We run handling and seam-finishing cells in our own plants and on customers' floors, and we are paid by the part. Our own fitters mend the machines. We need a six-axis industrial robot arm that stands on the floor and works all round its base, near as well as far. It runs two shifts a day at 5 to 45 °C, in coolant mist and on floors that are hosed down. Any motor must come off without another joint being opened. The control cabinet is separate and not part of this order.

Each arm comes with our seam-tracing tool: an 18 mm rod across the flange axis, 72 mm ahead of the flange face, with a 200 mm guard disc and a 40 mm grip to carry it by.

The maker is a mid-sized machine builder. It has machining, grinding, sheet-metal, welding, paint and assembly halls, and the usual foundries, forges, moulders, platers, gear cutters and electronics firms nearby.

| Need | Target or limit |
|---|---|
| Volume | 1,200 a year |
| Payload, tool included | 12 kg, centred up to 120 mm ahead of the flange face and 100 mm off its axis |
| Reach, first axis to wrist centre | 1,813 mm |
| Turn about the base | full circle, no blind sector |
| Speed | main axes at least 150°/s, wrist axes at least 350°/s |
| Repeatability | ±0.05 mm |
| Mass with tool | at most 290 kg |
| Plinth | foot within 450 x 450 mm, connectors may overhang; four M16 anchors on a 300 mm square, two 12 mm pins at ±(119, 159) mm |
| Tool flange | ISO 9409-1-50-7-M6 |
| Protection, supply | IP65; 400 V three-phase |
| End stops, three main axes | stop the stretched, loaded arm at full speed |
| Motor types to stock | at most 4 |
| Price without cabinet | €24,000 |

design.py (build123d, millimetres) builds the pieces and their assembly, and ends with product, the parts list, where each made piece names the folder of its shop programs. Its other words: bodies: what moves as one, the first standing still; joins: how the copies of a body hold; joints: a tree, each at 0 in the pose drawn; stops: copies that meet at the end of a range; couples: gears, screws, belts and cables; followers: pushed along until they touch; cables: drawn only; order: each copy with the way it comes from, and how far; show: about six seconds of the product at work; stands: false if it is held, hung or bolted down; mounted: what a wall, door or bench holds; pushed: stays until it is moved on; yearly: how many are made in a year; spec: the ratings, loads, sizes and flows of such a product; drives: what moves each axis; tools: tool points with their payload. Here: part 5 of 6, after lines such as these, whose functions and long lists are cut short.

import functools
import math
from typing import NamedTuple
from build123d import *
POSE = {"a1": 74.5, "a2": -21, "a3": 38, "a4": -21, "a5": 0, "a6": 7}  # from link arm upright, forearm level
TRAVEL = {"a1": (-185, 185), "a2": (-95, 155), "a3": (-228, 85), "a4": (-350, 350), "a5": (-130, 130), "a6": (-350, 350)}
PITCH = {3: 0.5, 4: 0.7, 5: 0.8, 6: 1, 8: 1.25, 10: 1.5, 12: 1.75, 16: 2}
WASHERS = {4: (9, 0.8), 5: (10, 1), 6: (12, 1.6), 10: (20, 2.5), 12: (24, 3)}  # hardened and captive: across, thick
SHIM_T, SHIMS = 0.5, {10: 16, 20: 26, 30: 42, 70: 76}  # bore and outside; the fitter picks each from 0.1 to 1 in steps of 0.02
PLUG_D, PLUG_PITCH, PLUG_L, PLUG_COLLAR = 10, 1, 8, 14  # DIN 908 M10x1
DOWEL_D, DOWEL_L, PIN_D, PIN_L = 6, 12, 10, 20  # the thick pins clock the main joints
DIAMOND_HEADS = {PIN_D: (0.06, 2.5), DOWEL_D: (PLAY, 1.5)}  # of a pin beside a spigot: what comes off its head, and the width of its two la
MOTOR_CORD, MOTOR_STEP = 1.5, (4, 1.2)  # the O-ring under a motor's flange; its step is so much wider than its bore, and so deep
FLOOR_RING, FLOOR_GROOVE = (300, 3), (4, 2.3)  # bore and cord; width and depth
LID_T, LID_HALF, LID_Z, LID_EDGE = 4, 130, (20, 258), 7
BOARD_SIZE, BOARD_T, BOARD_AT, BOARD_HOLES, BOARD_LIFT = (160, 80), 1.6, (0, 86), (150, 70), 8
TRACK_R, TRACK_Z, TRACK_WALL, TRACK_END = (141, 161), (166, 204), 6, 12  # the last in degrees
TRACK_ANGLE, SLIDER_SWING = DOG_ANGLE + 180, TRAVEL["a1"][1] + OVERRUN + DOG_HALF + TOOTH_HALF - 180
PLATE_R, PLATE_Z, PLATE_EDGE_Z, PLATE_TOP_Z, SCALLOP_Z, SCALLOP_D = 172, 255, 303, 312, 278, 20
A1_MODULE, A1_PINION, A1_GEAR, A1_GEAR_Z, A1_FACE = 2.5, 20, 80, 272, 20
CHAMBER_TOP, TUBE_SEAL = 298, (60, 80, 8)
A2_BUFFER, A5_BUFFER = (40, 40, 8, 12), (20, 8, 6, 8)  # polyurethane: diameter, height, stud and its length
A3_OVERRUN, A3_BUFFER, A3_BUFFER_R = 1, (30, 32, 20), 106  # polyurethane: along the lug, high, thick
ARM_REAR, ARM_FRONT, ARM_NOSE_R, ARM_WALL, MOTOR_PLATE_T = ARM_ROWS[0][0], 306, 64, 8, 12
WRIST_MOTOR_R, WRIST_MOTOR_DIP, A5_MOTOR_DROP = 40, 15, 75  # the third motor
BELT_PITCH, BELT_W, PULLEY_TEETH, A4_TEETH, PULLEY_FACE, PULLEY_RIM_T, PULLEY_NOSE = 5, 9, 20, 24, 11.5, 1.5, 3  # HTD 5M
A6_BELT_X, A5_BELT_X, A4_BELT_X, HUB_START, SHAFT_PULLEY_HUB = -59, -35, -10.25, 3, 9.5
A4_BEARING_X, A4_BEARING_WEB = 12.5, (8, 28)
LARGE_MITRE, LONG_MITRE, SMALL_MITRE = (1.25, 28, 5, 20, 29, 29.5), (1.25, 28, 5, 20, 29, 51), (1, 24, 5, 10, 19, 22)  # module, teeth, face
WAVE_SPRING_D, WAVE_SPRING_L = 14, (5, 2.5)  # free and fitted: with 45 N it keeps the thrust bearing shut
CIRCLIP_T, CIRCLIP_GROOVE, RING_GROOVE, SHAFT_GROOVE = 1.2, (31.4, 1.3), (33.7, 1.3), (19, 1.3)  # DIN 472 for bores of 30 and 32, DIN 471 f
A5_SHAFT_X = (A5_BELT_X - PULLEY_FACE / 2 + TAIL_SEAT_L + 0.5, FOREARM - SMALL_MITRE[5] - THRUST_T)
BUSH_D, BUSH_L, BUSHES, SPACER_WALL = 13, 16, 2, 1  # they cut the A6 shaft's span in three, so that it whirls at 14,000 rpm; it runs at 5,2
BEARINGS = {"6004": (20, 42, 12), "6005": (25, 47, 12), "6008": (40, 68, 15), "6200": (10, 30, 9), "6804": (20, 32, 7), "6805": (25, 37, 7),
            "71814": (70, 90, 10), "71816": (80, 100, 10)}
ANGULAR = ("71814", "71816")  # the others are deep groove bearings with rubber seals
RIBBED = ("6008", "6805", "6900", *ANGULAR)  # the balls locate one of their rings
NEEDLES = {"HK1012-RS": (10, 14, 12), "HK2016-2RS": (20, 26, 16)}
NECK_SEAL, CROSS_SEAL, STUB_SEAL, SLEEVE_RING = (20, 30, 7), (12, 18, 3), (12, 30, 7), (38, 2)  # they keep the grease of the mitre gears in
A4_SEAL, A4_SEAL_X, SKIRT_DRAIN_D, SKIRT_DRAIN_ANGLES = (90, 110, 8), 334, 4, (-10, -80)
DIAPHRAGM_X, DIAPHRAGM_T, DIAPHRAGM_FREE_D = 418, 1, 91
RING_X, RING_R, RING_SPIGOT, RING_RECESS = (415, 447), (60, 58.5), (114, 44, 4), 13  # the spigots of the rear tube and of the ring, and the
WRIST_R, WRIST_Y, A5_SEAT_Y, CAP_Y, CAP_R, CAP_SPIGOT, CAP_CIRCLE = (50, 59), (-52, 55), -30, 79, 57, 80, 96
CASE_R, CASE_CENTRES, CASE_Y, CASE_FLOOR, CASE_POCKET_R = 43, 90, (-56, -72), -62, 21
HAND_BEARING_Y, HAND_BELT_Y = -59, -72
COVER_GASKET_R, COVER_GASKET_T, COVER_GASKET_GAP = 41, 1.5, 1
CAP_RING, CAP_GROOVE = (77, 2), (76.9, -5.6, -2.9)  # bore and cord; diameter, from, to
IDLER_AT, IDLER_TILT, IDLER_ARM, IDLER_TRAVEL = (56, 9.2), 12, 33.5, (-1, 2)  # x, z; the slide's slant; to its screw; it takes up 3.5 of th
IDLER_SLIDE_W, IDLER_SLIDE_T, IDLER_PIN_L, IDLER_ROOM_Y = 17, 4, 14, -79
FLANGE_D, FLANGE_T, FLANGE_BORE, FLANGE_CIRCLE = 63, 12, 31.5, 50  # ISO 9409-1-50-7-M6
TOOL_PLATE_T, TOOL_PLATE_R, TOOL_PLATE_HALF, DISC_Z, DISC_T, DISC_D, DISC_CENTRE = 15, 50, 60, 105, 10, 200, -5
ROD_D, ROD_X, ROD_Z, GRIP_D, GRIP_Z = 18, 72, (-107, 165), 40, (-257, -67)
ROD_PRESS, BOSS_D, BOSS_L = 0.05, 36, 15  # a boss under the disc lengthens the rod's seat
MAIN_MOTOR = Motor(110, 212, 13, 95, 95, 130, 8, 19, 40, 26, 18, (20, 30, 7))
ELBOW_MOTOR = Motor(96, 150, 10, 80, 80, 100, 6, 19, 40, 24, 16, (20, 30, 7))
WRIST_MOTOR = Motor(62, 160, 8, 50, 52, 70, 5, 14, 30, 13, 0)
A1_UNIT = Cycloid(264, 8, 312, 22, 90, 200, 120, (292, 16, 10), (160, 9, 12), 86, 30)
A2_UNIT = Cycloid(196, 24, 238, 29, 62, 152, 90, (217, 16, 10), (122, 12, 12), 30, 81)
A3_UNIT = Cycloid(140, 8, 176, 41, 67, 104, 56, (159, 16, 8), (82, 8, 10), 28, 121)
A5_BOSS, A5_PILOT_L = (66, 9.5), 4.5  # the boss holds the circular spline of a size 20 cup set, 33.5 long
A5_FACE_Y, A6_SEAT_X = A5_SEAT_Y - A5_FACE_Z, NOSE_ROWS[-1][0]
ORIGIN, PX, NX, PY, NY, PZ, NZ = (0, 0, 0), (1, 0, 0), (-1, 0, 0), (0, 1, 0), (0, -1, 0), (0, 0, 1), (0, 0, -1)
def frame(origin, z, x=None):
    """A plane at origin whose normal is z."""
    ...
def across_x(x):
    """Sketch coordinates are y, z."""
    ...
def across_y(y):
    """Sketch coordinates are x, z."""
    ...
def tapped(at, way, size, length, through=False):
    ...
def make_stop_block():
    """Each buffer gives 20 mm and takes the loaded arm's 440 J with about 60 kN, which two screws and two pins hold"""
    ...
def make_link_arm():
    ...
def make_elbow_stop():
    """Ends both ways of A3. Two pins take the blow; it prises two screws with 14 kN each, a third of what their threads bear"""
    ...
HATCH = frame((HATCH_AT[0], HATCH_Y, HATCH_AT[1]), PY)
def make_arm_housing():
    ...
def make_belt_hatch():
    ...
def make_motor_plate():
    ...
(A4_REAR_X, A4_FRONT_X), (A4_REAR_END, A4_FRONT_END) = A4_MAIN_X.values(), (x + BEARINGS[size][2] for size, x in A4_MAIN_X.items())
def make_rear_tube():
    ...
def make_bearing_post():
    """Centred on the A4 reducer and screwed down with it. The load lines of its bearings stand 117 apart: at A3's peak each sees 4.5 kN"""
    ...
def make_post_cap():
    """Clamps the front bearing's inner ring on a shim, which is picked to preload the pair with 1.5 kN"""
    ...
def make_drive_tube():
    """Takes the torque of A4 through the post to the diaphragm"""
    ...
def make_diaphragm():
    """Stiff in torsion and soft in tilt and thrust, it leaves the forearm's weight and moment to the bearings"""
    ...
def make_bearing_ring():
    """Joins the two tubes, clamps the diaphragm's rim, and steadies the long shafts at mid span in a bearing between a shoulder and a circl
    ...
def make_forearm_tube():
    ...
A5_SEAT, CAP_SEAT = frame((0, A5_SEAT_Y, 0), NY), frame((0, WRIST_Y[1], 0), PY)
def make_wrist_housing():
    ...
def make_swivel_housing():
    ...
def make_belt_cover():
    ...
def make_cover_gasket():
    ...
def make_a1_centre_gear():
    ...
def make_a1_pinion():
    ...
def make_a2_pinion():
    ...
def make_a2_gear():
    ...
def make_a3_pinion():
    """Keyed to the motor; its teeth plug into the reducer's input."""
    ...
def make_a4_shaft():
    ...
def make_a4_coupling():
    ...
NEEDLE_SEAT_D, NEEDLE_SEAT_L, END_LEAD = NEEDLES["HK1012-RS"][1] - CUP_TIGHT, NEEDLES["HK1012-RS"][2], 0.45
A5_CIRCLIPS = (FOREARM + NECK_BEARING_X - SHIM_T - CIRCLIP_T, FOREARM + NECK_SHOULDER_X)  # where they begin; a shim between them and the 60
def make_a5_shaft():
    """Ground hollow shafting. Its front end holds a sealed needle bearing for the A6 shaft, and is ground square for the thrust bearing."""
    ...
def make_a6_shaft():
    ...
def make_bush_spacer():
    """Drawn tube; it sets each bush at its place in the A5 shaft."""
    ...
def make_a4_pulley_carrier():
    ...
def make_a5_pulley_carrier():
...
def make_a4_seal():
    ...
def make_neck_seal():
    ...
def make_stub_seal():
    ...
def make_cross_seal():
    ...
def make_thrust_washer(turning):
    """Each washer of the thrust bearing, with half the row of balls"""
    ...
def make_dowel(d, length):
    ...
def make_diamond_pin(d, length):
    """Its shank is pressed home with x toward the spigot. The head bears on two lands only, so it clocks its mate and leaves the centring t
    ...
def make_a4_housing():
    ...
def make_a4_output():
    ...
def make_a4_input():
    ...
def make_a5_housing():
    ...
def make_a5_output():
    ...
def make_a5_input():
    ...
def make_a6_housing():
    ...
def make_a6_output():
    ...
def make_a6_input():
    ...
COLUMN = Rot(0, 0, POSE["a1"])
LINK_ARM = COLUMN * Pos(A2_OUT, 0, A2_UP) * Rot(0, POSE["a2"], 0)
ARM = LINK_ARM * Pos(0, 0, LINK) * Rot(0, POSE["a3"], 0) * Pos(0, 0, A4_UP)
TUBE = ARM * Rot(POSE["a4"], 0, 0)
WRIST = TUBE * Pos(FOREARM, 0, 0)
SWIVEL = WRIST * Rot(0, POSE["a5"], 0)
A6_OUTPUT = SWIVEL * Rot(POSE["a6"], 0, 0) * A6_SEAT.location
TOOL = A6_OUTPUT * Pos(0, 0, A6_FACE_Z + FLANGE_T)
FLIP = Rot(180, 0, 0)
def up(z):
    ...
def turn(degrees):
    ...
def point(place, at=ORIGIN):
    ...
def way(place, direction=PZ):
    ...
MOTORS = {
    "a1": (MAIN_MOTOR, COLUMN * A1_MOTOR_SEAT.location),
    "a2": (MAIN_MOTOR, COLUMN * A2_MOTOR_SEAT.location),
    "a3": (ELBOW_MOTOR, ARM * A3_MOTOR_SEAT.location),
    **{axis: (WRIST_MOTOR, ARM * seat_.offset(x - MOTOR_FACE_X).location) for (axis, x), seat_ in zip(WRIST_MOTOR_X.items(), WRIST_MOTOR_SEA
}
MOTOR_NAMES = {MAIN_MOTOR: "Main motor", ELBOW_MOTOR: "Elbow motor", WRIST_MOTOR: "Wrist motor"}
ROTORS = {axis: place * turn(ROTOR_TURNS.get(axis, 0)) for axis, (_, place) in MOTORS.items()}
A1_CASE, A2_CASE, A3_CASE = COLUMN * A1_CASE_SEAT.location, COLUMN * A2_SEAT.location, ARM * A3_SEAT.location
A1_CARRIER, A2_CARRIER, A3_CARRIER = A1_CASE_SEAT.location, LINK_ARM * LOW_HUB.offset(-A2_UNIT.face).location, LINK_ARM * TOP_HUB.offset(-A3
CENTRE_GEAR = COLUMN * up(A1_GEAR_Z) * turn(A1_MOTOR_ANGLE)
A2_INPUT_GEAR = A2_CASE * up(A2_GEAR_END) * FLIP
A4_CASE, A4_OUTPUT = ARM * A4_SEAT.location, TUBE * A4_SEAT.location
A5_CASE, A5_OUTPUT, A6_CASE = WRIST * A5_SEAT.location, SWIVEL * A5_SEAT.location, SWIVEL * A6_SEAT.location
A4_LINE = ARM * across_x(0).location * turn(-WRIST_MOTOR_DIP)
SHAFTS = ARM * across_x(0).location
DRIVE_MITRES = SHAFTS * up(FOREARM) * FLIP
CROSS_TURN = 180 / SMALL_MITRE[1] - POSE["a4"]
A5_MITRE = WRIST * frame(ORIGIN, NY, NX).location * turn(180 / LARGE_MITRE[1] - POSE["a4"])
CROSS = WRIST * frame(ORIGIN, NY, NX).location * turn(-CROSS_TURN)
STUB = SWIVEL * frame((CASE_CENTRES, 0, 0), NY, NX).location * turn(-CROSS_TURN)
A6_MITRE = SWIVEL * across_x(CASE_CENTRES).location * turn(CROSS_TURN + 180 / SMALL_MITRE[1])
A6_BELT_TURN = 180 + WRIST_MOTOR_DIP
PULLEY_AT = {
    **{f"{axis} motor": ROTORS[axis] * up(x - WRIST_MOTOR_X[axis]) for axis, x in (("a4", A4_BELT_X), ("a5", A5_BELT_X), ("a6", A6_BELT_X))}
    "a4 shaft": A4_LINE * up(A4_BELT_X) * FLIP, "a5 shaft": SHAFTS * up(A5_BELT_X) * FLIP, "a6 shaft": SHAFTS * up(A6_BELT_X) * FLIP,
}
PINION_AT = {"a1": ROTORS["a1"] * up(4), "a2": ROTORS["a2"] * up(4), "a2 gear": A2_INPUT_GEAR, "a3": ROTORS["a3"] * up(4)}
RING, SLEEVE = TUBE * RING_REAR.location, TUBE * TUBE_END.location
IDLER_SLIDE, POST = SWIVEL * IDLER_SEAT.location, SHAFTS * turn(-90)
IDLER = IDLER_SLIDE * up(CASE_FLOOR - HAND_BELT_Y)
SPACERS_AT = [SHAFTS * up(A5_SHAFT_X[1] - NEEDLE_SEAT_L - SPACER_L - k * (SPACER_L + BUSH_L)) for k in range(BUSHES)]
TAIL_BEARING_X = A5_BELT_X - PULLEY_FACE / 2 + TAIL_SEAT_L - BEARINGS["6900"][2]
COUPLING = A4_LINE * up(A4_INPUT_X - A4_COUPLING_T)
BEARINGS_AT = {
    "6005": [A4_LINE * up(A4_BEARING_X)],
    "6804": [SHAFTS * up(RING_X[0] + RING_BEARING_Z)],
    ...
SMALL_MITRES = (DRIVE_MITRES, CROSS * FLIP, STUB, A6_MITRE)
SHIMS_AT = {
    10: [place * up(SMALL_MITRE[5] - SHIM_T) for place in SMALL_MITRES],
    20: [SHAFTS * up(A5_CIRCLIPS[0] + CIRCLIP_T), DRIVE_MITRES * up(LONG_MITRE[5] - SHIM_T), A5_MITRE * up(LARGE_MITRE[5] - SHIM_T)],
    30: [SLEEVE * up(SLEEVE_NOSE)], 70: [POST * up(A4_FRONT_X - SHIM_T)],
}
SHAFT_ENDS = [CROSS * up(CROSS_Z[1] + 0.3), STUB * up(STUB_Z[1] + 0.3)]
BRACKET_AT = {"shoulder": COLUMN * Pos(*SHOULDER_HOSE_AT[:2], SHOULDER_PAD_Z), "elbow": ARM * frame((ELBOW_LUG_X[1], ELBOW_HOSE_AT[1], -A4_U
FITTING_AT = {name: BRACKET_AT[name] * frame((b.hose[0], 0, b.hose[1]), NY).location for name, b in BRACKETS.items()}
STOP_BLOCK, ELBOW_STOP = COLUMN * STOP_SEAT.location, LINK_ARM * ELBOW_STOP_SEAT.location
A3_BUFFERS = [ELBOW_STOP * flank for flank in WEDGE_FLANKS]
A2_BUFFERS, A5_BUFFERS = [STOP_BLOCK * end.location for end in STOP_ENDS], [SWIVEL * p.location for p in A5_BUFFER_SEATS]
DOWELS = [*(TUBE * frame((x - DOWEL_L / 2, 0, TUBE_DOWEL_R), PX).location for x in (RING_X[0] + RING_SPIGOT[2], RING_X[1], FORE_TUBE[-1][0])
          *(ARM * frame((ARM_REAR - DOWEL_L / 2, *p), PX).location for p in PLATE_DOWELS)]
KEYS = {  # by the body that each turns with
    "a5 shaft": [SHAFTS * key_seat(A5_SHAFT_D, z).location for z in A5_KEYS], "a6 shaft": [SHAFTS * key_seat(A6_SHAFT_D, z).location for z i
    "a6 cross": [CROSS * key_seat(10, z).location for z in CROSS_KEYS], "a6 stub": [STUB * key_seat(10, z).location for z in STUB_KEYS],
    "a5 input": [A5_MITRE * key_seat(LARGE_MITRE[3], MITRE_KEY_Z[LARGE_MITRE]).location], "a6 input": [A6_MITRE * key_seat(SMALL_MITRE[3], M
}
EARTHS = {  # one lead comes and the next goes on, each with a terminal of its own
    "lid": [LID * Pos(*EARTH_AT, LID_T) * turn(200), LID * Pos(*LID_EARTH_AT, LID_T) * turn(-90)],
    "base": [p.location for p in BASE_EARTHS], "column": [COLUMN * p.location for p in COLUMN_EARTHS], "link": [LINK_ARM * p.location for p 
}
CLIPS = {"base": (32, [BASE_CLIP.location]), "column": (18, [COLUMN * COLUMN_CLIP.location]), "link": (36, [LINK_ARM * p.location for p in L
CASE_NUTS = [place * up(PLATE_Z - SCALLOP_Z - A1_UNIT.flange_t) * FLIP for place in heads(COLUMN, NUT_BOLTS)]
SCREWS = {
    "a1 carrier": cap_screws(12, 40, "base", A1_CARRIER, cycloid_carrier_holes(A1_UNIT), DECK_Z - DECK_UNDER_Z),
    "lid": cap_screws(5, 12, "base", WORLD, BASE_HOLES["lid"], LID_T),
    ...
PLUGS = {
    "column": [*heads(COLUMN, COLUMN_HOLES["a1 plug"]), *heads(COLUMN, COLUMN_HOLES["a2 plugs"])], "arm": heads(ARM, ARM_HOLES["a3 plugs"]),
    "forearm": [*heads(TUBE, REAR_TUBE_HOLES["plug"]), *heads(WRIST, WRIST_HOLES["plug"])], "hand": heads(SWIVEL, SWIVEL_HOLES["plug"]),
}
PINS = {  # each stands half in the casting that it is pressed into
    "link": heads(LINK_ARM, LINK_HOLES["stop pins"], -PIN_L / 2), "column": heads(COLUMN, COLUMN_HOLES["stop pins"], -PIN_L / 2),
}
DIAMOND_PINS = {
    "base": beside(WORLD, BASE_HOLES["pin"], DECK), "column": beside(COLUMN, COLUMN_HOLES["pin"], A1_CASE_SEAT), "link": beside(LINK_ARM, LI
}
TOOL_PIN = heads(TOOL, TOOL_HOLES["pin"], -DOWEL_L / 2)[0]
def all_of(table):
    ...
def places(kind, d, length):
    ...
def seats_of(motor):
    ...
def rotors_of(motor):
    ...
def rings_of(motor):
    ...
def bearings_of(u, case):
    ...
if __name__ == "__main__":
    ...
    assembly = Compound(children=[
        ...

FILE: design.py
        LINK_ARM * make_link_arm(),  # Link arm-1
        ARM * make_arm_housing(),  # Arm housing-1
        ARM * make_motor_plate(),  # Motor plate-1
        ARM * HATCH.location * make_belt_hatch(),  # Belt hatch-1
        POST * make_bearing_post(),  # Bearing post-1
        POST * up(A4_FRONT_END) * make_post_cap(),  # Post cap-1
        TUBE * across_x(A4_SEAL_X).location * make_a4_seal(),  # A4 seal-1
        RING * up(DIAPHRAGM_X - RING_X[0]) * make_diaphragm(),  # Diaphragm-1
        A4_OUTPUT * up(-ARM_FRONT) * make_drive_tube(),  # Drive tube-1
        TUBE * make_rear_tube(),  # Rear tube-1
        RING * make_bearing_ring(),  # Bearing ring-1
        TUBE * make_forearm_tube(),  # Forearm tube-1
        SLEEVE * make_centring_sleeve(),  # Centring sleeve-1
        SLEEVE * up(sum(SLEEVE_GROOVE[1:]) / 2) * make_o_ring(*SLEEVE_RING),  # Sleeve O-ring-1
        SLEEVE * up(SLEEVE_NOSE - SLEEVE_RECESS[1] - NECK_SEAL[2]) * make_neck_seal(),  # Neck seal-1
        SWIVEL * frame((0, A5_FACE_Y + A5_PILOT_L - CROSS_SEAL[2], 0), PY).location * make_cross_seal(),  # Cross shaft seal-1
        SWIVEL * frame((CASE_CENTRES, 0.5 - STUB_WAIST[1], 0), PY).location * make_stub_seal(),  # Stub shaft seal-1
        WRIST * make_wrist_housing(),  # Wrist housing-1
        WRIST * CAP_SEAT.location * make_wrist_cap(),  # Wrist cap-1
        WRIST * CAP_SEAT.location * up(sum(CAP_GROOVE[1:]) / 2) * make_o_ring(*CAP_RING),  # Cap O-ring-1
        SWIVEL * make_swivel_housing(),  # Swivel housing-1
        SWIVEL * make_belt_cover(),  # Belt cover-1
        SWIVEL * across_y(CASE_Y[1] + (COVER_GASKET_T - COVER_GASKET_GAP) / 2).location * make_cover_gasket(),  # Cover gasket-1
        IDLER_SLIDE * make_idler_slide(),  # Idler slide-1
        IDLER_SLIDE * make_dowel(BEARINGS["63800"][0], IDLER_PIN_L),  # Idler pin-1
        IDLER * make_idler_roller(),  # Idler roller-1
        TOOL * up(-FLANGE_T) * make_tool_flange(),  # Tool flange-1
        TOOL * make_tool_plate(),  # Tool plate-1
        TOOL * frame((DISC_Z, 0, DISC_CENTRE), PX).location * make_tool_disc(),  # Tool disc-1
        TOOL * frame((DISC_Z - BOSS_L, 0, ROD_X), PX).location * make_tool_boss(),  # Tool boss-1
        TOOL * frame((0, 0, ROD_X), PX).location * make_tool_rod(),  # Tool rod-1
        TOOL * frame((0, 0, ROD_X), PX).location * make_tool_grip(),  # Tool grip-1
        BRACKET_AT["shoulder"] * make_shoulder_bracket(),  # Shoulder bracket-1
        BRACKET_AT["elbow"] * make_elbow_bracket(),  # Elbow bracket-1
        *[place * make_hose_fitting() for place in FITTING_AT.values()],  # Hose fitting
        STOP_BLOCK * make_stop_block(),  # Stop block-1
        *[place * make_stud_buffer(A2_BUFFER) for place in A2_BUFFERS],  # A2 buffer
        ELBOW_STOP * make_elbow_stop(),  # Elbow stop-1
        *[place * make_a3_buffer() for place in A3_BUFFERS],  # A3 buffer
        *[place * make_stud_buffer(A5_BUFFER) for place in A5_BUFFERS],  # A5 buffer
        *[place * make_motor_housing(MAIN_MOTOR) for place in seats_of(MAIN_MOTOR)],  # Main motor housing
        *[place * make_motor_rotor(MAIN_MOTOR) for place in rotors_of(MAIN_MOTOR)],  # Main motor rotor
        *[place * make_o_ring(MAIN_MOTOR.ring, MOTOR_CORD) for place in rings_of(MAIN_MOTOR)],  # Main motor O-ring
        *[place * make_motor_inside(MAIN_MOTOR, "stator") for place in seats_of(MAIN_MOTOR)],  # Main motor stator
        *[place * make_motor_inside(MAIN_MOTOR, "front") for place in seats_of(MAIN_MOTOR)],  # Main motor front bearing
        *[place * make_motor_inside(MAIN_MOTOR, "rear") for place in seats_of(MAIN_MOTOR)],  # Main motor rear bearing
        *[place * make_motor_inside(MAIN_MOTOR, "brake") for place in seats_of(MAIN_MOTOR)],  # Main motor brake
        *[place * make_motor_inside(MAIN_MOTOR, "resolver") for place in seats_of(MAIN_MOTOR)],  # Main motor resolver
        *[place * up(-MAIN_MOTOR.seal[2]) * make_motor_seal(MAIN_MOTOR) for place in seats_of(MAIN_MOTOR)],  # Main motor seal
        *[place * make_motor_housing(ELBOW_MOTOR) for place in seats_of(ELBOW_MOTOR)],  # Elbow motor housing
        *[place * make_motor_rotor(ELBOW_MOTOR) for place in rotors_of(ELBOW_MOTOR)],  # Elbow motor rotor
        *[place * make_o_ring(ELBOW_MOTOR.ring, MOTOR_CORD) for place in rings_of(ELBOW_MOTOR)],  # Elbow motor O-ring
        *[place * make_motor_inside(ELBOW_MOTOR, "stator") for place in seats_of(ELBOW_MOTOR)],  # Elbow motor stator
        *[place * make_motor_inside(ELBOW_MOTOR, "front") for place in seats_of(ELBOW_MOTOR)],  # Elbow motor front bearing
        *[place * make_motor_inside(ELBOW_MOTOR, "rear") for place in seats_of(ELBOW_MOTOR)],  # Elbow motor rear bearing
        *[place * make_motor_inside(ELBOW_MOTOR, "brake") for place in seats_of(ELBOW_MOTOR)],  # Elbow motor brake

        *[place * make_motor_inside(ELBOW_MOTOR, "resolver") for place in seats_of(ELBOW_MOTOR)],  # Elbow motor resolver
        *[place * up(-ELBOW_MOTOR.seal[2]) * make_motor_seal(ELBOW_MOTOR) for place in seats_of(ELBOW_MOTOR)],  # Elbow motor seal
        *[place * make_motor_housing(WRIST_MOTOR) for place in seats_of(WRIST_MOTOR)],  # Wrist motor housing
        *[place * make_motor_rotor(WRIST_MOTOR) for place in rotors_of(WRIST_MOTOR)],  # Wrist motor rotor
        *[place * make_o_ring(WRIST_MOTOR.ring, MOTOR_CORD) for place in rings_of(WRIST_MOTOR)],  # Wrist motor O-ring
        *[place * make_motor_inside(WRIST_MOTOR, "stator") for place in seats_of(WRIST_MOTOR)],  # Wrist motor stator
        *[place * make_motor_inside(WRIST_MOTOR, "front") for place in seats_of(WRIST_MOTOR)],  # Wrist motor front bearing
        *[place * make_motor_inside(WRIST_MOTOR, "rear") for place in seats_of(WRIST_MOTOR)],  # Wrist motor rear bearing
        *[place * make_motor_inside(WRIST_MOTOR, "brake") for place in seats_of(WRIST_MOTOR)],  # Wrist motor brake
        *[place * make_motor_inside(WRIST_MOTOR, "resolver") for place in seats_of(WRIST_MOTOR)],  # Wrist motor resolver
        A1_CASE * make_cycloid_case(A1_UNIT),  # A1 reducer case-1
        A1_CARRIER * make_cycloid_carrier(A1_UNIT),  # A1 reducer carrier-1
        CENTRE_GEAR * up(PLATE_Z - A1_GEAR_Z) * FLIP * make_cycloid_input(A1_UNIT),  # A1 reducer input-1
        *[place * make_cycloid_bearing(A1_UNIT) for place in bearings_of(A1_UNIT, A1_CASE)],  # A1 reducer bearing
        A1_CASE * up(cycloid_stack(A1_UNIT)[3][1]) * FLIP * make_cycloid_seal(A1_UNIT),  # A1 reducer seal-1
        A1_CASE * up(cycloid_ring(A1_UNIT)[2]) * make_o_ring(*cycloid_ring(A1_UNIT)[:2]),  # A1 reducer O-ring-1
        A2_CASE * make_cycloid_case(A2_UNIT),  # A2 reducer case-1
        A2_CARRIER * make_cycloid_carrier(A2_UNIT),  # A2 reducer carrier-1
        A2_CASE * make_cycloid_input(A2_UNIT),  # A2 reducer input-1
        *[place * make_cycloid_bearing(A2_UNIT) for place in bearings_of(A2_UNIT, A2_CASE)],  # A2 reducer bearing
        A2_CASE * up(cycloid_stack(A2_UNIT)[3][1]) * FLIP * make_cycloid_seal(A2_UNIT),  # A2 reducer seal-1
        A2_CASE * up(cycloid_ring(A2_UNIT)[2]) * make_o_ring(*cycloid_ring(A2_UNIT)[:2]),  # A2 reducer O-ring-1
        A3_CASE * make_cycloid_case(A3_UNIT),  # A3 reducer case-1
        A3_CARRIER * make_cycloid_carrier(A3_UNIT),  # A3 reducer carrier-1
        A3_CASE * make_cycloid_input(A3_UNIT),  # A3 reducer input-1
        *[place * make_cycloid_bearing(A3_UNIT) for place in bearings_of(A3_UNIT, A3_CASE)],  # A3 reducer bearing
        A3_CASE * up(cycloid_stack(A3_UNIT)[3][1]) * FLIP * make_cycloid_seal(A3_UNIT),  # A3 reducer seal-1
        A3_CASE * up(cycloid_ring(A3_UNIT)[2]) * make_o_ring(*cycloid_ring(A3_UNIT)[:2]),  # A3 reducer O-ring-1
        A4_CASE * make_a4_housing(),  # A4 reducer housing-1
        A4_OUTPUT * make_a4_output(),  # A4 reducer output-1
        A4_LINE * up(ARM_FRONT) * make_a4_input(),  # A4 reducer input-1
        A5_CASE * make_a5_housing(),  # A5 reducer housing-1
        A5_OUTPUT * make_a5_output(),  # A5 reducer output-1
        A5_MITRE * up(-A5_SEAT_Y) * make_a5_input(),  # A5 reducer input-1
        A6_CASE * make_a6_housing(),  # A6 reducer housing-1
        A6_OUTPUT * make_a6_output(),  # A6 reducer output-1
        A6_MITRE * up(A6_SEAT_X - CASE_CENTRES) * make_a6_input(),  # A6 reducer input-1
        CENTRE_GEAR * make_a1_centre_gear(),  # A1 centre gear-1
        PINION_AT["a1"] * make_a1_pinion(),  # A1 pinion-1
        PINION_AT["a2"] * make_a2_pinion(),  # A2 pinion-1
        PINION_AT["a2 gear"] * make_a2_gear(),  # A2 gear-1
        PINION_AT["a3"] * make_a3_pinion(),  # A3 pinion-1
        PULLEY_AT["a4 motor"] * make_a4_motor_pulley(),  # A4 motor pulley-1
        MOTORS["a4"][1] * make_a4_pulley_carrier(),  # A4 pulley carrier-1
        MOTORS["a5"][1] * make_a5_pulley_carrier(),  # A5 pulley carrier-1
        PULLEY_AT["a4 shaft"] * make_a4_shaft_pulley(),  # A4 shaft pulley-1
        A4_LINE * up(A4_BELT_X) * make_belt(WRIST_MOTOR_R, 0, A4_TEETH),  # A4 belt-1
        A4_LINE * make_a4_shaft(),  # A4 shaft-1
        COUPLING * make_a4_coupling(),  # A4 coupling-1
        SHAFTS * make_a5_shaft(),  # A5 shaft-1
        SHAFTS * make_a6_shaft(),  # A6 shaft-1
        *[place * make_bush_spacer() for place in SPACERS_AT],  # Bush spacer
        *[place * up(-BUSH_L) * make_shaft_bush() for place in SPACERS_AT],  # Shaft bush
        CROSS * make_cross_shaft(),  # Cross shaft-1
        STUB * make_stub_shaft(),  # Stub shaft-1
        PULLEY_AT["a5 motor"] * make_a5_motor_pulley(),  # A5 motor pulley-1
        PULLEY_AT["a6 motor"] * make_a6_motor_pulley(),  # A6 motor pulley-1
        PULLEY_AT["a5 shaft"] * make_a5_shaft_pulley(),  # A5 shaft pulley-1
        PULLEY_AT["a6 shaft"] * make_a6_shaft_pulley(),  # A6 shaft pulley-1
        *[shaft * up(-HAND_BELT_Y) * make_hand_pulley() for shaft in (CROSS, STUB)],  # Hand pulley
        SHAFTS * up(A5_BELT_X) * turn(-90) * make_belt(A5_MOTOR_DROP, 90),  # A5 belt-1
        SHAFTS * up(A6_BELT_X) * turn(A6_BELT_TURN) * make_belt(WRIST_MOTOR_R, -A6_BELT_TURN),  # A6 belt-1
        SWIVEL * across_y(HAND_BELT_Y).location * make_belt(CASE_CENTRES, -CROSS_TURN, idler=IDLER_AT),  # Hand belt-1
        DRIVE_MITRES * make_mitre_gear(LONG_MITRE),  # Long mitre gear-1
        A5_MITRE * make_mitre_gear(LARGE_MITRE),  # Large mitre gear-1
        *[place * make_mitre_gear(SMALL_MITRE) for place in SMALL_MITRES],  # Small mitre gear
        *[place * make_shim(10) for place in SHIMS_AT[10]],  # Shim 10x16
        *[place * make_shim(20) for place in SHIMS_AT[20]],  # Shim 20x26
        *[place * make_shim(30) for place in SHIMS_AT[30]],  # Shim 30x42
        *[place * make_shim(70) for place in SHIMS_AT[70]],  # Shim 70x76
        *[place * make_rings("6008")[0] for place in BEARINGS_AT["6008"]],  # Bearing 6008 inner
        *[place * make_rings("6008")[1] for place in BEARINGS_AT["6008"]],  # Bearing 6008 outer
        *[place * make_rings("6005")[0] for place in BEARINGS_AT["6005"]],  # Bearing 6005 inner
        *[place * make_rings("6005")[1] for place in BEARINGS_AT["6005"]],  # Bearing 6005 outer
        *[place * make_rings("6804")[0] for place in BEARINGS_AT["6804"]],  # Bearing 6804 inner
        *[place * make_rings("6804")[1] for place in BEARINGS_AT["6804"]],  # Bearing 6804 outer
        *[place * make_rings("6805")[0] for place in BEARINGS_AT["6805"]],  # Bearing 6805 inner
        *[place * make_rings("6805")[1] for place in BEARINGS_AT["6805"]],  # Bearing 6805 outer
        *[place * make_rings("71814")[0] for place in BEARINGS_AT["71814"]],  # Bearing 71814 inner
        *[place * make_rings("71814")[1] for place in BEARINGS_AT["71814"]],  # Bearing 71814 outer
        *[place * make_rings("71816")[0] for place in BEARINGS_AT["71816"]],  # Bearing 71816 inner
        *[place * make_rings("71816")[1] for place in BEARINGS_AT["71816"]],  # Bearing 71816 outer
        *[place * make_rings("6004")[0] for place in BEARINGS_AT["6004"]],  # Bearing 6004 inner
        *[place * make_rings("6004")[1] for place in BEARINGS_AT["6004"]],  # Bearing 6004 outer
        *[place * make_rings("6900")[0] for place in BEARINGS_AT["6900"]],  # Bearing 6900 inner
        *[place * make_rings("6900")[1] for place in BEARINGS_AT["6900"]],  # Bearing 6900 outer
        *[place * make_rings("6200")[0] for place in BEARINGS_AT["6200"]],  # Bearing 6200 inner
        *[place * make_rings("6200")[1] for place in BEARINGS_AT["6200"]],  # Bearing 6200 outer
        *[place * make_rings("63800")[0] for place in BEARINGS_AT["63800"]],  # Bearing 63800 inner
        *[place * make_rings("63800")[1] for place in BEARINGS_AT["63800"]],  # Bearing 63800 outer
        A4_LINE * up(A4_BELT_X - PULLEY_FACE / 2 + 0.3) * make_needle_bearing("HK2016-2RS"),  # Needle bearing HK2016-2RS-1
        SHAFTS * up(A5_SHAFT_X[1] - NEEDLE_SEAT_L) * make_needle_bearing("HK1012-RS"),  # Needle bearing HK1012-RS-1
        SHAFTS * up(A5_SHAFT_X[1]) * make_thrust_washer(False),  # Thrust bearing housing washer-1
        SHAFTS * up(A5_SHAFT_X[1]) * make_thrust_washer(True),  # Thrust bearing shaft washer-1
        SHAFTS * up(TAIL_BEARING_X - WAVE_SPRING_L[1]) * make_wave_spring(),  # Wave spring-1
        *[SHAFTS * up(z) * make_shaft_circlip() for z in A5_CIRCLIPS],  # Shaft circlip
        STUB * up(-HAND_BEARING_Y + 0.05) * make_circlip(CIRCLIP_GROOVE),  # Circlip-1
        RING * up(RING_X[1] - RING_X[0] + 0.05) * make_circlip(RING_GROOVE),  # Ring circlip-1
        *[place * make_key() for place in all_of(KEYS)],  # Key
        *[place * make_pulley_washer() for place in SHAFT_ENDS],  # Pulley washer
        *[place * up(PULLEY_RIM_T) * make_button_screw() for place in SHAFT_ENDS],  # Button screw
        *[place * make_dowel(DOWEL_D, DOWEL_L) for place in DOWELS],  # Dowel
        *[place * make_dowel(PIN_D, PIN_L) for place in all_of(PINS)],  # Clocking pin
        *[place * make_diamond_pin(PIN_D, PIN_L) for place in all_of(DIAMOND_PINS)],  # Diamond pin
        TOOL_PIN * make_diamond_pin(DOWEL_D, DOWEL_L),  # Tool pin-1
        *[place * make_nut(10) for place in CASE_NUTS],  # Case nut
        *[place * make_plug() for place in all_of(PLUGS)],  # Oil plug
        *[place * make_screw(3, 6) for place in places("Screw", 3, 6)],  # Screw M3x6
        *[place * make_screw(3, 12) for place in places("Screw", 3, 12)],  # Screw M3x12
        *[place * make_screw(4, 8) for place in places("Screw", 4, 8)],  # Screw M4x8
        *[place * make_screw(4, 10) for place in places("Screw", 4, 10)],  # Screw M4x10
        *[place * make_screw(4, 16) for place in places("Screw", 4, 16)],  # Screw M4x16
        *[place * make_screw(4, 20) for place in places("Screw", 4, 20)],  # Screw M4x20
        *[place * make_screw(4, 25) for place in places("Screw", 4, 25)],  # Screw M4x25
        *[place * make_screw(4, 35) for place in places("Screw", 4, 35)],  # Screw M4x35
        *[place * make_screw(5, 8) for place in places("Screw", 5, 8)],  # Screw M5x8
        *[place * make_screw(5, 10) for place in places("Screw", 5, 10)],  # Screw M5x10
        *[place * make_screw(5, 12) for place in places("Screw", 5, 12)],  # Screw M5x12
        *[place * make_screw(5, 16) for place in places("Screw", 5, 16)],  # Screw M5x16
        *[place * make_screw(5, 20) for place in places("Screw", 5, 20)],  # Screw M5x20
        *[place * make_screw(6, 12) for place in places("Screw", 6, 12)],  # Screw M6x12
        *[place * make_screw(6, 16) for place in places("Screw", 6, 16)],  # Screw M6x16
        *[place * make_screw(6, 20) for place in places("Screw", 6, 20)],  # Screw M6x20
        *[place * make_screw(6, 30) for place in places("Screw", 6, 30)],  # Screw M6x30
        *[place * make_screw(8, 25) for place in places("Screw", 8, 25)],  # Screw M8x25
        *[place * make_screw(8, 55) for place in places("Screw", 8, 55)],  # Screw M8x55
        *[place * make_screw(10, 25) for place in places("Screw", 10, 25)],  # Screw M10x25
        *[place * make_screw(10, 40) for place in places("Screw", 10, 40)],  # Screw M10x40
        *[place * make_screw(10, 45) for place in places("Screw", 10, 45)],  # Screw M10x45
        *[place * make_screw(10, 55) for place in places("Screw", 10, 55)],  # Screw M10x55
        *[place * make_screw(10, 70) for place in places("Screw", 10, 70)],  # Screw M10x70
        *[place * make_screw(12, 40) for place in places("Screw", 12, 40)],  # Screw M12x40
        *[place * make_screw(16, 70) for place in places("Screw", 16, 70)],  # Screw M16x70
        *[place * make_set_screw(4, 4) for place in places("Set screw", 4, 4)],  # Set screw M4x4
        *[place * make_set_screw(4, 5) for place in places("Set screw", 4, 5)],  # Set screw M4x5
        *[place * make_set_screw(6, 6) for place in places("Set screw", 6, 6)],  # Set screw M6x6
        *[place * make_washer_screw(4, 12) for place in places("Washer screw", 4, 12)],  # Washer screw M4x12
        *[place * make_washer_screw(4, 16) for place in places("Washer screw", 4, 16)],  # Washer screw M4x16
        *[place * make_washer_screw(4, 20) for place in places("Washer screw", 4, 20)],  # Washer screw M4x20
        *[place * make_washer_screw(6, 12) for place in places("Washer screw", 6, 12)],  # Washer screw M6x12
        *[place * make_washer_screw(10, 40) for place in places("Washer screw", 10, 40)],  # Washer screw M10x40
        *[place * make_washer_screw(12, 45) for place in places("Washer screw", 12, 45)],  # Washer screw M12x45
        *[place * make_washer_screw(5, 10) for place in places("Earth screw", 5, 10)],  # Earth screw M5x10
    ])


# ---- The product

ORANGE, BLACK, GREY, PALE = "#f07800 paint", "#1e1e1e paint", "#484848 paint", "#bcbce0 paint"
IRON, CAST_ALU, ALU, GEAR_STEEL, STEEL, SHEET = "ductile iron", "aluminium A356", "aluminium 6061-T6", "case-hardening steel 16MnCr5", "steel C45", "steel DC01"
MADE = [
    (IRON, BLACK, ["Base"]),
    (IRON, ORANGE, ["Column"]),
    (CAST_ALU, ORANGE, ["Link arm", "Arm housing", "Rear tube", "Forearm tube", "Wrist housing", "Swivel housing", "Belt cover"]),
    (ALU, ORANGE, ["Motor plate", "Belt hatch"]),
    (ALU, GREY, ["Bearing ring", "Wrist cap", "A4 pulley carrier", "A5 pulley carrier"]),
    (ALU, PALE, ["Tool plate", "Tool disc", "Tool boss", "Tool grip"]),
    (STEEL, PALE, ["Tool rod"]),
    (ALU, "aluminium", ["Centring sleeve", "Bush spacer", "A4 motor pulley", "A5 motor pulley", "A6 motor pulley", "A5 shaft pulley", "A6 shaft pulley", "Hand pulley"]),
    (SHEET, "zinc steel", ["Pulley washer", "Idler slide"]),
    (GEAR_STEEL, "steel", ["A1 centre gear", "A1 pinion", "A2 pinion", "A2 gear", "A3 pinion"]),
    (STEEL, "steel", ["Cable tube", "A4 shaft", "A4 coupling", "A4 shaft pulley", "Post cap", "Drive tube", "Cross shaft", "Stub shaft"]),
    (STEEL, "nickel", ["Bearing post"]),
    (STEEL, "blackened steel", ["Idler roller"]),
    ("spring steel", "steel", ["Diaphragm"]),
    ("hardened shaft steel", "steel", ["A5 shaft", "A6 shaft"]),
    ("alloy steel 42CrMo4", "blackened steel", ["Tool flange"]),
    ("mild steel S235", GREY, ["Stop finger"]),
    ("structural steel S355", GREY, ["Shoulder bracket", "Elbow bracket", "Grip clamp"]),
    ("structural steel S355", ORANGE, ["Stop block", "Elbow stop"]),
    ("structural steel S355", "blackened steel", ["Stop dog", "Stop slider"]),
    ("mild steel S235", BLACK, ["Connector lid", "Floor cover"]),
    ("rubber NBR", "black rubber", ["Cable grip"]),
    ("foam", "black rubber", ["Lid gasket", "Cover gasket"]),  # closed-cell, with an adhesive back
    ("FR4", "green", ["Resolver board"]),
]
MOTOR_PARTS = ("housing", "rotor", "stator", "front bearing", "rear bearing", "brake", "resolver", "seal")
MOTOR_SHEETS = {  # name as sold, grams of each part
    MAIN_MOTOR: ("AC servo motor 110 flange, 400 V 2.5 kW, 9 N m at stall, 27 peak, to 4500 rpm, with 24 V holding brake 12 N m, resolver, winding sensor and oil-tight flange with FKM shaft seal", (2900, 2800, 3900, 60, 60, 1000, 280, 6)),
    ELBOW_MOTOR: ("AC servo motor 96 flange, 400 V 1.5 kW, 4.5 N m at stall, 13.5 peak, to 4500 rpm, with 24 V holding brake 4.5 N m, resolver, winding sensor and oil-tight flange with FKM shaft seal", (1700, 1600, 2100, 45, 45, 600, 150, 6)),
    WRIST_MOTOR: ("AC servo motor 62 flange, 400 V 0.6 kW, 1.3 N m at stall, 3.9 peak, to 6000 rpm, with 24 V holding brake 1.3 N m, resolver and winding sensor", (600, 620, 800, 25, 25, 230, 60)),
}
CYCLOID_PARTS = ("case", "carrier", "input", "bearing", "seal", "O-ring")
CYCLOID_SHEETS = {
    "A1": (A1_UNIT, "hollow cycloidal reducer, 30 to 1, 1000 N m, with main bearings and seals", (12500, 17500, 2100, 1000, 60, 3)),
    "A2": (A2_UNIT, "cycloidal reducer, 81 to 1, 1200 N m, with main bearings and seals", (6400, 11500, 500, 780, 45, 2)),
    "A3": (A3_UNIT, "cycloidal reducer, 121 to 1, 450 N m, with main bearings and seals", (4200, 4600, 280, 420, 25, 2)),
}
WAVE_PARTS = ("housing", "output", "input")
WAVE_SHEETS = {
    "A4": ("strain wave reducer, hollow unit 25, 80 to 1, 63 N m, bore 29", (1428, 420, 200), ([], [A4_OUTPUT_TAPS], [A4_INPUT_TAPS])),
    "A5": ("strain wave reducer, high-torque cup size 20 with crossed roller bearing, 80 to 1, 44 N m, hollow input shaft 20 with key seat 3 x 1.8", (580, 330, 130), ([], [A5_OUTPUT_TAPS], [])),
    "A6": ("strain wave reducer with crossed roller bearing, 50 to 1, 21 N m, input shaft 10 with key seat", (520, 230, 100), ([], [A6_OUTPUT_TAPS], [])),
}


def threads(*sets):
    return [{"male": False, "d": h.d, "pitch": PITCH[h.d], "from": point(Pos(p)), "to": point(Pos(p + Vector(h.way) * h.thread))} for h in sets if h.thread for p in h.at]


def stud(d, length, pitch=None):
    return {"male": True, "d": d, "pitch": pitch or PITCH[d], "from": [0, 0, 0], "to": [0, 0, -length]}


def bought(name, material, finish, grams=None, listed=(), **more):
    return {"bought": name, "material": material, "finish": finish, **({"grams": grams} if grams else {}), **({"threads": list(listed)} if listed else {}), **more}


def belt(centres, pulley=PULLEY_TEETH, idler=()):
    teeth = round(belt_length(centres, pulley, idler) / BELT_PITCH)
    return bought(f"timing belt round-tooth {BELT_PITCH} mm, {BELT_W} wide, endless, {teeth * BELT_PITCH} long, {teeth} teeth, oil-proof", "rubber", "black rubber", flexible=True)


def o_ring(bore, cord):
    return {"bought": f"ORING {bore}x{cord}"}


def screw_piece(s):
    thread = [stud(s.d, s.length - WASHERS[s.d][1])] if s.d in WASHERS else []
    if s.kind == "Washer screw":
        return bought(f"socket cap screw M{s.d}x{s.length} with captive hardened washer, ISO 10644", "steel", "blackened steel", listed=thread)
    if s.kind == "Earth screw":
        return bought(f"socket cap screw M{s.d}x{s.length} with captive toothed contact washer", "steel", "zinc steel", listed=thread)
    return {"bought": f"{'ISO4762' if s.kind == 'Screw' else 'ISO4026'} M{s.d}x{s.length}", "finish": "blackened steel"}


def stud_buffer(size):
    across, high, thread, length = size
    return bought(f"polyurethane stop buffer {across} x {high}, 95 Shore A, on a steel plate with stud M{thread} x {length}", "TPU", "#484848 plastic", listed=[stud(thread, length)])


def diamond_pin(d, length):
    play, land = DIAMOND_HEADS[d]
    return bought(f"hardened diamond locating pin, {length} long, shank {d} m6, head {d - play:g} with lands of {land}", "steel", "steel")


def shaft_seal(size, kind="A"):
    return bought("rotary shaft seal {} x {} x {}, type {}, nbr".format(*size, kind), "rubber", "black rubber")


def screw_name(s):
    return f"{s.kind} M{s.d}x{s.length}"


PIECES = {name: {"folder": name.lower().replace(" ", "_"), "material": material, "finish": finish} for material, finish, names in MADE for name in names}
for motor, (sold, weights) in MOTOR_SHEETS.items():
    for part, grams in zip(MOTOR_PARTS, weights):
        material, finish = {"housing": ("aluminium", GREY), "stator": ("steel", "copper"), "seal": ("rubber", "black rubber")}.get(part, ("steel", "steel"))
        PIECES[f"{MOTOR_NAMES[motor]} {part}"] = bought(sold, material, finish, grams)
    PIECES[f"{MOTOR_NAMES[motor]} O-ring"] = o_ring(motor.ring, MOTOR_CORD)
for axis, (unit, sold, weights) in CYCLOID_SHEETS.items():
    taps = {"case": [cycloid_case_holes(unit)], "carrier": [cycloid_carrier_holes(unit)], "input": [A1_INPUT_TAPS] if unit is A1_UNIT else []}
    for part, grams in zip(CYCLOID_PARTS, weights):
        soft = part in ("seal", "O-ring")
        PIECES[f"{axis} reducer {part}"] = bought(sold, "rubber" if soft else "steel", "black rubber" if soft else GREY if part in ("case", "carrier") else "steel", grams, threads(*taps.get(part, [])))
for axis, (sold, weights, taps) in WAVE_SHEETS.items():
    for part, grams, holes in zip(WAVE_PARTS, weights, taps):
        PIECES[f"{axis} reducer {part}"] = bought(sold, "steel", "steel" if part == "input" else GREY, grams, threads(*holes))
for size, (d, outside, width) in BEARINGS.items():
    kind = f"angular contact ball bearing {size}-B, 40 degrees" if size in ANGULAR else f"deep groove ball bearing {size}-2RS"
    sold = bought(f"{kind}, {d} x {outside} x {width}", "steel", "steel") if size in (*RIBBED, "63800") else {"bought": f"BEARING {size}"}
    PIECES |= {f"Bearing {size} {ring}": sold for ring in ("inner", "outer")}
PIECES |= {f"Needle bearing {size}": bought(f"drawn cup needle bearing {size}, {d} x {outside} x {width}", "steel", "steel") for size, (d, outside, width) in NEEDLES.items()}
PIECES |= {f"Shim {bore}x{outside}": bought(f"precision shim ring {bore} x {outside} x {SHIM_T}, from a graded set", "spring steel", "steel") for bore, outside in SHIMS.items()}
PIECES |= {f"Thrust bearing {washer} washer": bought("thrust ball bearing F10-18M, 10 x 18 x 5.5", "steel", "steel") for washer in ("housing", "shaft")}
PIECES |= {screw_name(s): screw_piece(s) for s in SCREWS.values()}
PIECES |= {f"{body.title()} cable clip": bought(f"cable clip DIN 3016-1, {bundle} x 12, band 0.8 with rubber lining, for M5", "zinc steel", "black rubber", bundle // 2) for body, (bundle, _) in CLIPS.items()}
PIECES |= {
    "Long mitre gear": bought("hardened and lapped mitre gear, module 1.25, 28 teeth, face 5, long hub, bore 20 H7 with a special keyway 3 x 1.4 in the hub only", "steel", "steel", listed=threads(mitre_screw(LONG_MITRE))),
    "Large mitre gear": bought("hardened and lapped mitre gear, module 1.25, 28 teeth, face 5, bore 20 H7 with a special keyway 3 x 1.4 in the hub only", "steel", "steel"),
    "Small mitre gear": bought("hardened and lapped mitre gear, module 1, 24 teeth, bore 10 with keyway", "steel", "steel", listed=threads(mitre_screw(SMALL_MITRE))),
    "A4 belt": belt(WRIST_MOTOR_R, A4_TEETH), "A5 belt": belt(A5_MOTOR_DROP), "A6 belt": belt(WRIST_MOTOR_R), "Hand belt": belt(CASE_CENTRES, idler=IDLER_AT),
    "Tube seal": shaft_seal(TUBE_SEAL), "Neck seal": shaft_seal(NECK_SEAL), "Stub shaft seal": shaft_seal(STUB_SEAL), "A4 seal": shaft_seal(A4_SEAL, "AS with dust lip"),
    "Cross shaft seal": bought("sealing ring G 12 x 18 x 3, nbr", "rubber", "black rubber"),
    "Wave spring": bought(f"crest-to-crest wave spring for a 10 shaft, {WAVE_SPRING_D} outside, free length {WAVE_SPRING_L[0]}, 18 N/mm", "spring steel", "steel", 0.5),
    "Shaft bush": bought("oil-soaked sintered bronze bush 10 x 13 x 16", "bronze", "bronze"),
    "Floor O-ring": o_ring(*FLOOR_RING), "Cap O-ring": o_ring(*CAP_RING), "Sleeve O-ring": o_ring(*SLEEVE_RING),
    "Case nut": {"bought": "ISO4032 M10", "finish": "blackened steel"},
    "Earth nut": {"bought": "ISO4032 M5"},
    "Earth lug": bought("bare ring terminal 6 mm2, M5", "copper", "tin", 2),
    "Shaft circlip": bought("shaft circlip DIN 471 20 x 1.2, groove 19 x 1.3", "spring steel", "blackened steel", flexible=True),
    "Circlip": bought("bore circlip DIN 472 30 x 1.2, groove 31.4 x 1.3", "spring steel", "blackened steel", flexible=True),
    "Ring circlip": bought("bore circlip DIN 472 32 x 1.2, groove 33.7 x 1.3", "spring steel", "blackened steel", flexible=True),
    "Key": bought("parallel key DIN 6885 A 3 x 3 x 10", "steel", "steel"),
    "Button screw": {"bought": "ISO7380 M4x8"},
    "Dowel": {"bought": f"ISO2338 {DOWEL_D}x{DOWEL_L}"},
    "Clocking pin": bought(f"hardened dowel pin {PIN_D} m6 x {PIN_L}, steel, ISO 8734", "steel", "steel"),
    "Diamond pin": diamond_pin(PIN_D, PIN_L), "Tool pin": diamond_pin(DOWEL_D, DOWEL_L),
    "Idler pin": {"bought": f"ISO2338 10x{IDLER_PIN_L}"},
    "Drain plug": bought("taper screw plug DIN906 M10x1, steel, hexagon socket 5", "steel", "blackened steel", listed=[stud(PLUG_D, PLUG_L, PLUG_PITCH)]),
    "Breather plug": bought("breather and drain plug M10x1 taper with a sintered filter, IP66, hexagon socket 5", "steel", "blackened steel", listed=[stud(PLUG_D, PLUG_L, PLUG_PITCH)]),
    "Oil plug": bought("screw plug M10x1, hexagon socket 5, with captive NBR seal", "steel", "blackened steel", listed=[stud(PLUG_D, PLUG_L, PLUG_PITCH)]),
    "A3 buffer": bought("polyurethane pad {} x {} x {}, 95 Shore A".format(*A3_BUFFER), "TPU", "#484848 plastic"),
    "A1 buffer": bought("polyurethane flat bar 20 x 40, 146 long, 95 Shore A", "TPU", "#484848 plastic"),
    "A2 buffer": stud_buffer(A2_BUFFER), "A5 buffer": stud_buffer(A5_BUFFER),
    "Hose fitting": bought("flanged split fitting for corrugated conduit 40, with cable grip", "PA6", "#484848 plastic"),
    "Motor socket": bought("heavy-duty bulkhead connector size 16B, modular, 690 V, 6 contacts of 40 A, 12 of 16 A, 12 of 10 A and earth, two levers, with flange seal", "aluminium", BLACK, 320),
    "Data socket": bought("M23 flange socket, 17 pins, 24 V 2 A and data, with flange seal", "brass", "blackened steel", 45),
    "Earth stud": bought("earth bolt M8 with M5 foot", "brass", "blackened steel", listed=[stud(5, LID_T + 8)]),
    "Standoff": bought("hexagon standoff M3 x 8 + 4, male and female", "brass", "brass", listed=[stud(3, LID_T), *threads(tapped([Vector(0, 0, BOARD_LIFT)], NZ, 3, 6))]),
}


def copies(name, *numbers):
    return [f"{name}-{n}" for n in numbers or (1,)]


def ones(*names):
    return [f"{name}-1" for name in names]


def copies_on(name, table, body):
    """The copies whose places a table lists under body."""
    first = 1 + sum(len(table[other]) for other in list(table)[:list(table).index(body)])
    return copies(name, *range(first, first + len(table[body])))


def screw_copies(joint):
    before = list(SCREWS.values())[:list(SCREWS).index(joint)]
    first = 1 + sum(len(s.at) for s in before if s[:3] == SCREWS[joint][:3])
    return copies(screw_name(SCREWS[joint]), *range(first, first + len(SCREWS[joint].at)))


def motor_parts(axis):
    return [part for part in MOTOR_PARTS if part != "seal" or MOTORS[axis][0].seal]


def motor_copies(axis, parts=()):
    motor = MOTORS[axis][0]
    number = [a for a, (m, _) in MOTORS.items() if m is motor].index(axis) + 1
    return [f"{MOTOR_NAMES[motor]} {part}-{number}" for part in parts or motor_parts(axis)]


def stators(*axes):
    return [copy for axis in axes for copy in motor_copies(axis, [*(p for p in motor_parts(axis) if p != "rotor"), "O-ring"])]


def rotor(axis):
    return motor_copies(axis, ["rotor"])


def cycloid_case(axis):
    return [*ones(*(f"{axis} reducer {part}" for part in ("case", "seal", "O-ring"))), *copies(f"{axis} reducer bearing", 1, 2)]


def reducer(axis):
    return cycloid_case(axis) + ones(f"{axis} reducer carrier", f"{axis} reducer input") if axis in CYCLOID_SHEETS else ones(*(f"{axis} reducer {part}" for part in WAVE_PARTS))


def bearing(size, number=1):
    return [f"Bearing {size} inner-{number}", f"Bearing {size} outer-{number}"]


BODIES = {
    "base": ones("Base", "Cable tube", "A1 reducer carrier", "Lid gasket", "Connector lid", "Motor socket", "Data socket", "Earth stud", "Earth nut", "Resolver board", "Floor cover", "Floor O-ring", "Drain plug", "Breather plug")
    + copies("Standoff", 1, 2, 3, 4) + copies("A1 buffer", 1, 2),
    "slider": ones("Stop slider"),
    "column": ones("Column", "Tube seal", "Cable grip", "Grip clamp", "Stop finger", "Stop dog", "Stop block", "Shoulder bracket", "Hose fitting", "Bearing 6008 outer") + copies("A2 buffer", 1, 2)
    + copies("Case nut", *range(1, len(CASE_NUTS) + 1)) + cycloid_case("A1") + cycloid_case("A2") + stators("a1", "a2"),
    "link": ones("Link arm", "A2 reducer carrier", "A3 reducer carrier", "Elbow stop") + copies("A3 buffer", 1, 2),
    "arm": ones("Arm housing", "Motor plate", "Belt hatch", "Elbow bracket", "A4 reducer housing", "Bearing post", "Post cap", "Shim 70x76", "Bearing 71814 inner", "Bearing 71816 inner", "Bearing 6005 outer",
                "A4 pulley carrier", "A5 pulley carrier", "A4 belt", "A5 belt", "A6 belt")
    + ["Hose fitting-2"] + copies("Dowel", 4, 5) + copies("Bearing 6805 outer", 1, 2) + cycloid_case("A3") + stators("a3", "a4", "a5", "a6"),

    "forearm": ones("Rear tube", "A4 seal", "Drive tube", "Diaphragm", "Bearing ring", "Ring circlip", "Forearm tube", "Centring sleeve", "Shim 30x42", "Sleeve O-ring", "Neck seal", "Wrist housing", "Wrist cap",
                    "Cap O-ring", "A4 reducer output", "A5 reducer housing", "Bearing 71814 outer", "Bearing 71816 outer", "Bearing 6804 outer", "Bearing 6004 outer", "Bearing 6200 outer") + copies("Dowel", 1, 2, 3),
    "hand": ones("Swivel housing", "Belt cover", "A5 reducer output", "A6 reducer housing", "Bearing 6900 outer", "Circlip", "Hand belt", "Cover gasket", "Idler slide", "Idler pin", "Bearing 63800 inner",
                 "Cross shaft seal", "Stub shaft seal") + copies("Bearing 6200 outer", 2, 3) + copies("A5 buffer", 1, 2),
    "idler": ones("Idler roller", "Bearing 63800 outer"),
    "flange": ones("Tool flange", "A6 reducer output", "Tool plate", "Tool disc", "Tool boss", "Tool rod", "Tool grip", "Tool pin"),
    "a1 input": ones("A1 reducer input", "A1 centre gear"),
    "a1 rotor": rotor("a1") + ones("A1 pinion", "Bearing 6008 inner"),
    "a2 input": ones("A2 reducer input", "A2 gear"),
    "a2 rotor": rotor("a2") + ones("A2 pinion"),
    "a3 rotor": rotor("a3") + ones("A3 pinion", "A3 reducer input"),
    "a4 shaft": ones("A4 shaft", "A4 shaft pulley", "A4 coupling", "A4 reducer input", "Bearing 6005 inner", "Needle bearing HK2016-2RS"),
    "a4 rotor": rotor("a4") + ones("A4 motor pulley", "Bearing 6805 inner"),
    "a5 input": ones("A5 reducer input", "Large mitre gear") + ["Shim 20x26-3"],
    "a5 shaft": ones("A5 shaft", "Long mitre gear", "A5 shaft pulley", "Bearing 6804 inner", "Bearing 6004 inner", "Needle bearing HK1012-RS", "Thrust bearing housing washer") + ["Bearing 6900 outer-2"]
    + copies("Shaft circlip", 1, 2) + copies("Shim 20x26", 1, 2) + copies("Shaft bush", 1, 2) + copies("Bush spacer", 1, 2),
    "a5 rotor": rotor("a5") + ["A5 motor pulley-1", "Bearing 6805 inner-2"],
    "a6 input": ["A6 reducer input-1", "Small mitre gear-4", "Shim 10x16-4"],
    "a6 stub": ["Stub shaft-1", "Hand pulley-2", "Small mitre gear-3", "Shim 10x16-3", "Pulley washer-2", "Button screw-2"] + copies("Bearing 6200 inner", 2, 3),
    "a6 cross": ones("Cross shaft", "Hand pulley", "Pulley washer", "Button screw", "Bearing 6900 inner", "Bearing 6200 inner") + ["Small mitre gear-2", "Shim 10x16-2"],
    "a6 shaft": ones("A6 shaft", "Small mitre gear", "Shim 10x16", "Thrust bearing shaft washer", "A6 shaft pulley", "Wave spring") + ["Bearing 6900 inner-2"],
    "a6 rotor": rotor("a6") + ones("A6 motor pulley"),
}
for joint, screws in SCREWS.items():
    BODIES[screws.body] += screw_copies(joint)
for name, table in (("Key", KEYS), ("Earth lug", EARTHS), ("Oil plug", PLUGS), ("Clocking pin", PINS), ("Diamond pin", DIAMOND_PINS)):
    for body in table:
        BODIES["base" if body == "lid" else body] += copies_on(name, table, body)
for body, (_, clips) in CLIPS.items():
    BODIES[body] += copies(f"{body.title()} cable clip", *range(1, len(clips) + 1))

# Of most deep groove bearings, the ring that is fitted last slides. Dowels (m6) and seals are drawn at their nominal size; the 6804 bearing is only a push fit on the A5 shaft
PRESSED = [
    ("Cable tube-1", "Base-1"), ("Cable grip-1", "Column-1"), ("A4 coupling-1", "A4 shaft-1"), ("A4 shaft pulley-1", "A4 shaft-1"), ("A5 shaft pulley-1", "A5 shaft-1"), ("Large mitre gear-1", "A5 reducer input-1"),
    ("Tool rod-1", "Tool disc-1"), ("Tool rod-1", "Tool boss-1"), ("Tool rod-1", "Tool grip-1"),
    ("Tube seal-1", "Column-1"), ("A4 seal-1", "Rear tube-1"), ("Neck seal-1", "Centring sleeve-1"), ("Cross shaft seal-1", "Swivel housing-1"), ("Stub shaft seal-1", "Swivel housing-1"),
    ("Dowel-1", "Bearing ring-1"), ("Dowel-2", "Bearing ring-1"), ("Dowel-3", "Wrist housing-1"), ("Dowel-4", "Arm housing-1"), ("Dowel-5", "Arm housing-1"), ("Idler pin-1", "Idler slide-1"),
    ("Tool pin-1", "Tool plate-1"), *((pin, BODIES[body][0]) for name, table in (("Clocking pin", PINS), ("Diamond pin", DIAMOND_PINS)) for body in table for pin in copies_on(name, table, body)),
    ("Needle bearing HK2016-2RS-1", "A4 shaft pulley-1"), ("Needle bearing HK1012-RS-1", "A5 shaft-1"), ("Bearing 6900 outer-2", "A5 shaft pulley-1"),
    ("Bearing 6008 inner-1", "A1 pinion-1"), ("Bearing 63800 inner-1", "Idler pin-1"), ("Bearing 63800 outer-1", "Idler roller-1"), ("Bearing 6005 inner-1", "A4 shaft-1"),
    ("Bearing 6805 inner-1", "A4 motor pulley-1"), ("Bearing 6805 inner-2", "A5 motor pulley-1"), *(pair for size in ANGULAR for pair in zip(bearing(size), ("Bearing post-1", "Rear tube-1"))),
    ("Bearing 6804 outer-1", "Bearing ring-1"), ("Bearing 6804 inner-1", "A5 shaft-1"), ("Bearing 6900 outer-1", "Swivel housing-1"), ("Bearing 6900 inner-1", "Cross shaft-1"),
    ("Bearing 6200 inner-1", "Cross shaft-1"), ("Bearing 6200 inner-2", "Stub shaft-1"), ("Bearing 6200 inner-3", "Stub shaft-1"),
]
GLUED = [*((buffer, "Base-1") for buffer in copies("A1 buffer", 1, 2)), *((buffer, "Elbow stop-1") for buffer in copies("A3 buffer", 1, 2)),
         *((copy, "A5 shaft-1") for copy in copies("Shaft bush", 1, 2) + copies("Bush spacer", 1, 2))]
SNAPPED = [("Circlip-1", "Swivel housing-1"), ("Ring circlip-1", "Bearing ring-1"), *((clip, "A5 shaft-1") for clip in copies("Shaft circlip", 1, 2))]
WELDED = [("Tool disc-1", "Tool plate-1"), ("Tool boss-1", "Tool disc-1")]


def hinge(name, on, moves, place, axis=PZ):
    travel = {"range": [end - POSE[name] for end in TRAVEL[name]]} if name in TRAVEL else {}
    return {"name": name, "type": "hinge", "on": on, "moves": moves, "at": point(place), "axis": way(place, axis), **travel}


JOINTS = [
    hinge("a1", "base", "column", COLUMN * up(PLATE_Z - A1_UNIT.face / 2)),
    hinge("a2", "column", "link", A2_CASE * up(A2_UNIT.face / 3), NZ),
    hinge("a3", "link", "arm", A3_CASE * up(A3_UNIT.face / 3), NZ),
    hinge("a4", "arm", "forearm", A4_CASE),
    hinge("a5", "forearm", "hand", A5_CASE, NZ),
    hinge("a6", "hand", "flange", A6_CASE),
    hinge("slider", "base", "slider", up(sum(TRACK_Z) / 2)) | {"range": [-SLIDER_SWING, SLIDER_SWING]},
    *(hinge(name, on, name, place) for name, on, place in [
        ("a1 input", "column", CENTRE_GEAR), ("a1 rotor", "column", ROTORS["a1"] * FLIP), ("a2 input", "column", A2_INPUT_GEAR), ("a2 rotor", "column", ROTORS["a2"] * FLIP),
        ("a3 rotor", "arm", ROTORS["a3"] * FLIP), ("a4 shaft", "arm", A4_LINE * up(A4_BEARING_X)), ("a4 rotor", "arm", ROTORS["a4"]),
        ("a5 input", "forearm", A5_CASE * FLIP), ("a5 shaft", "forearm", BEARINGS_AT["6004"][0]), ("a5 rotor", "arm", ROTORS["a5"]),
        ("a6 input", "hand", A6_CASE), ("a6 stub", "hand", BEARINGS_AT["6200"][1] * FLIP), ("a6 cross", "forearm", CROSS * FLIP), ("a6 shaft", "forearm", BEARINGS_AT["6004"][0]), ("a6 rotor", "arm", ROTORS["a6"]),
        ("idler", "hand", BEARINGS_AT["63800"][0])]),
]


def couple(follows, drive, ratio, first, second, **more):
    return {"follows": follows, "drive": drive, **({"ratio": ratio} if ratio else {}), "between": [first, second], **more}
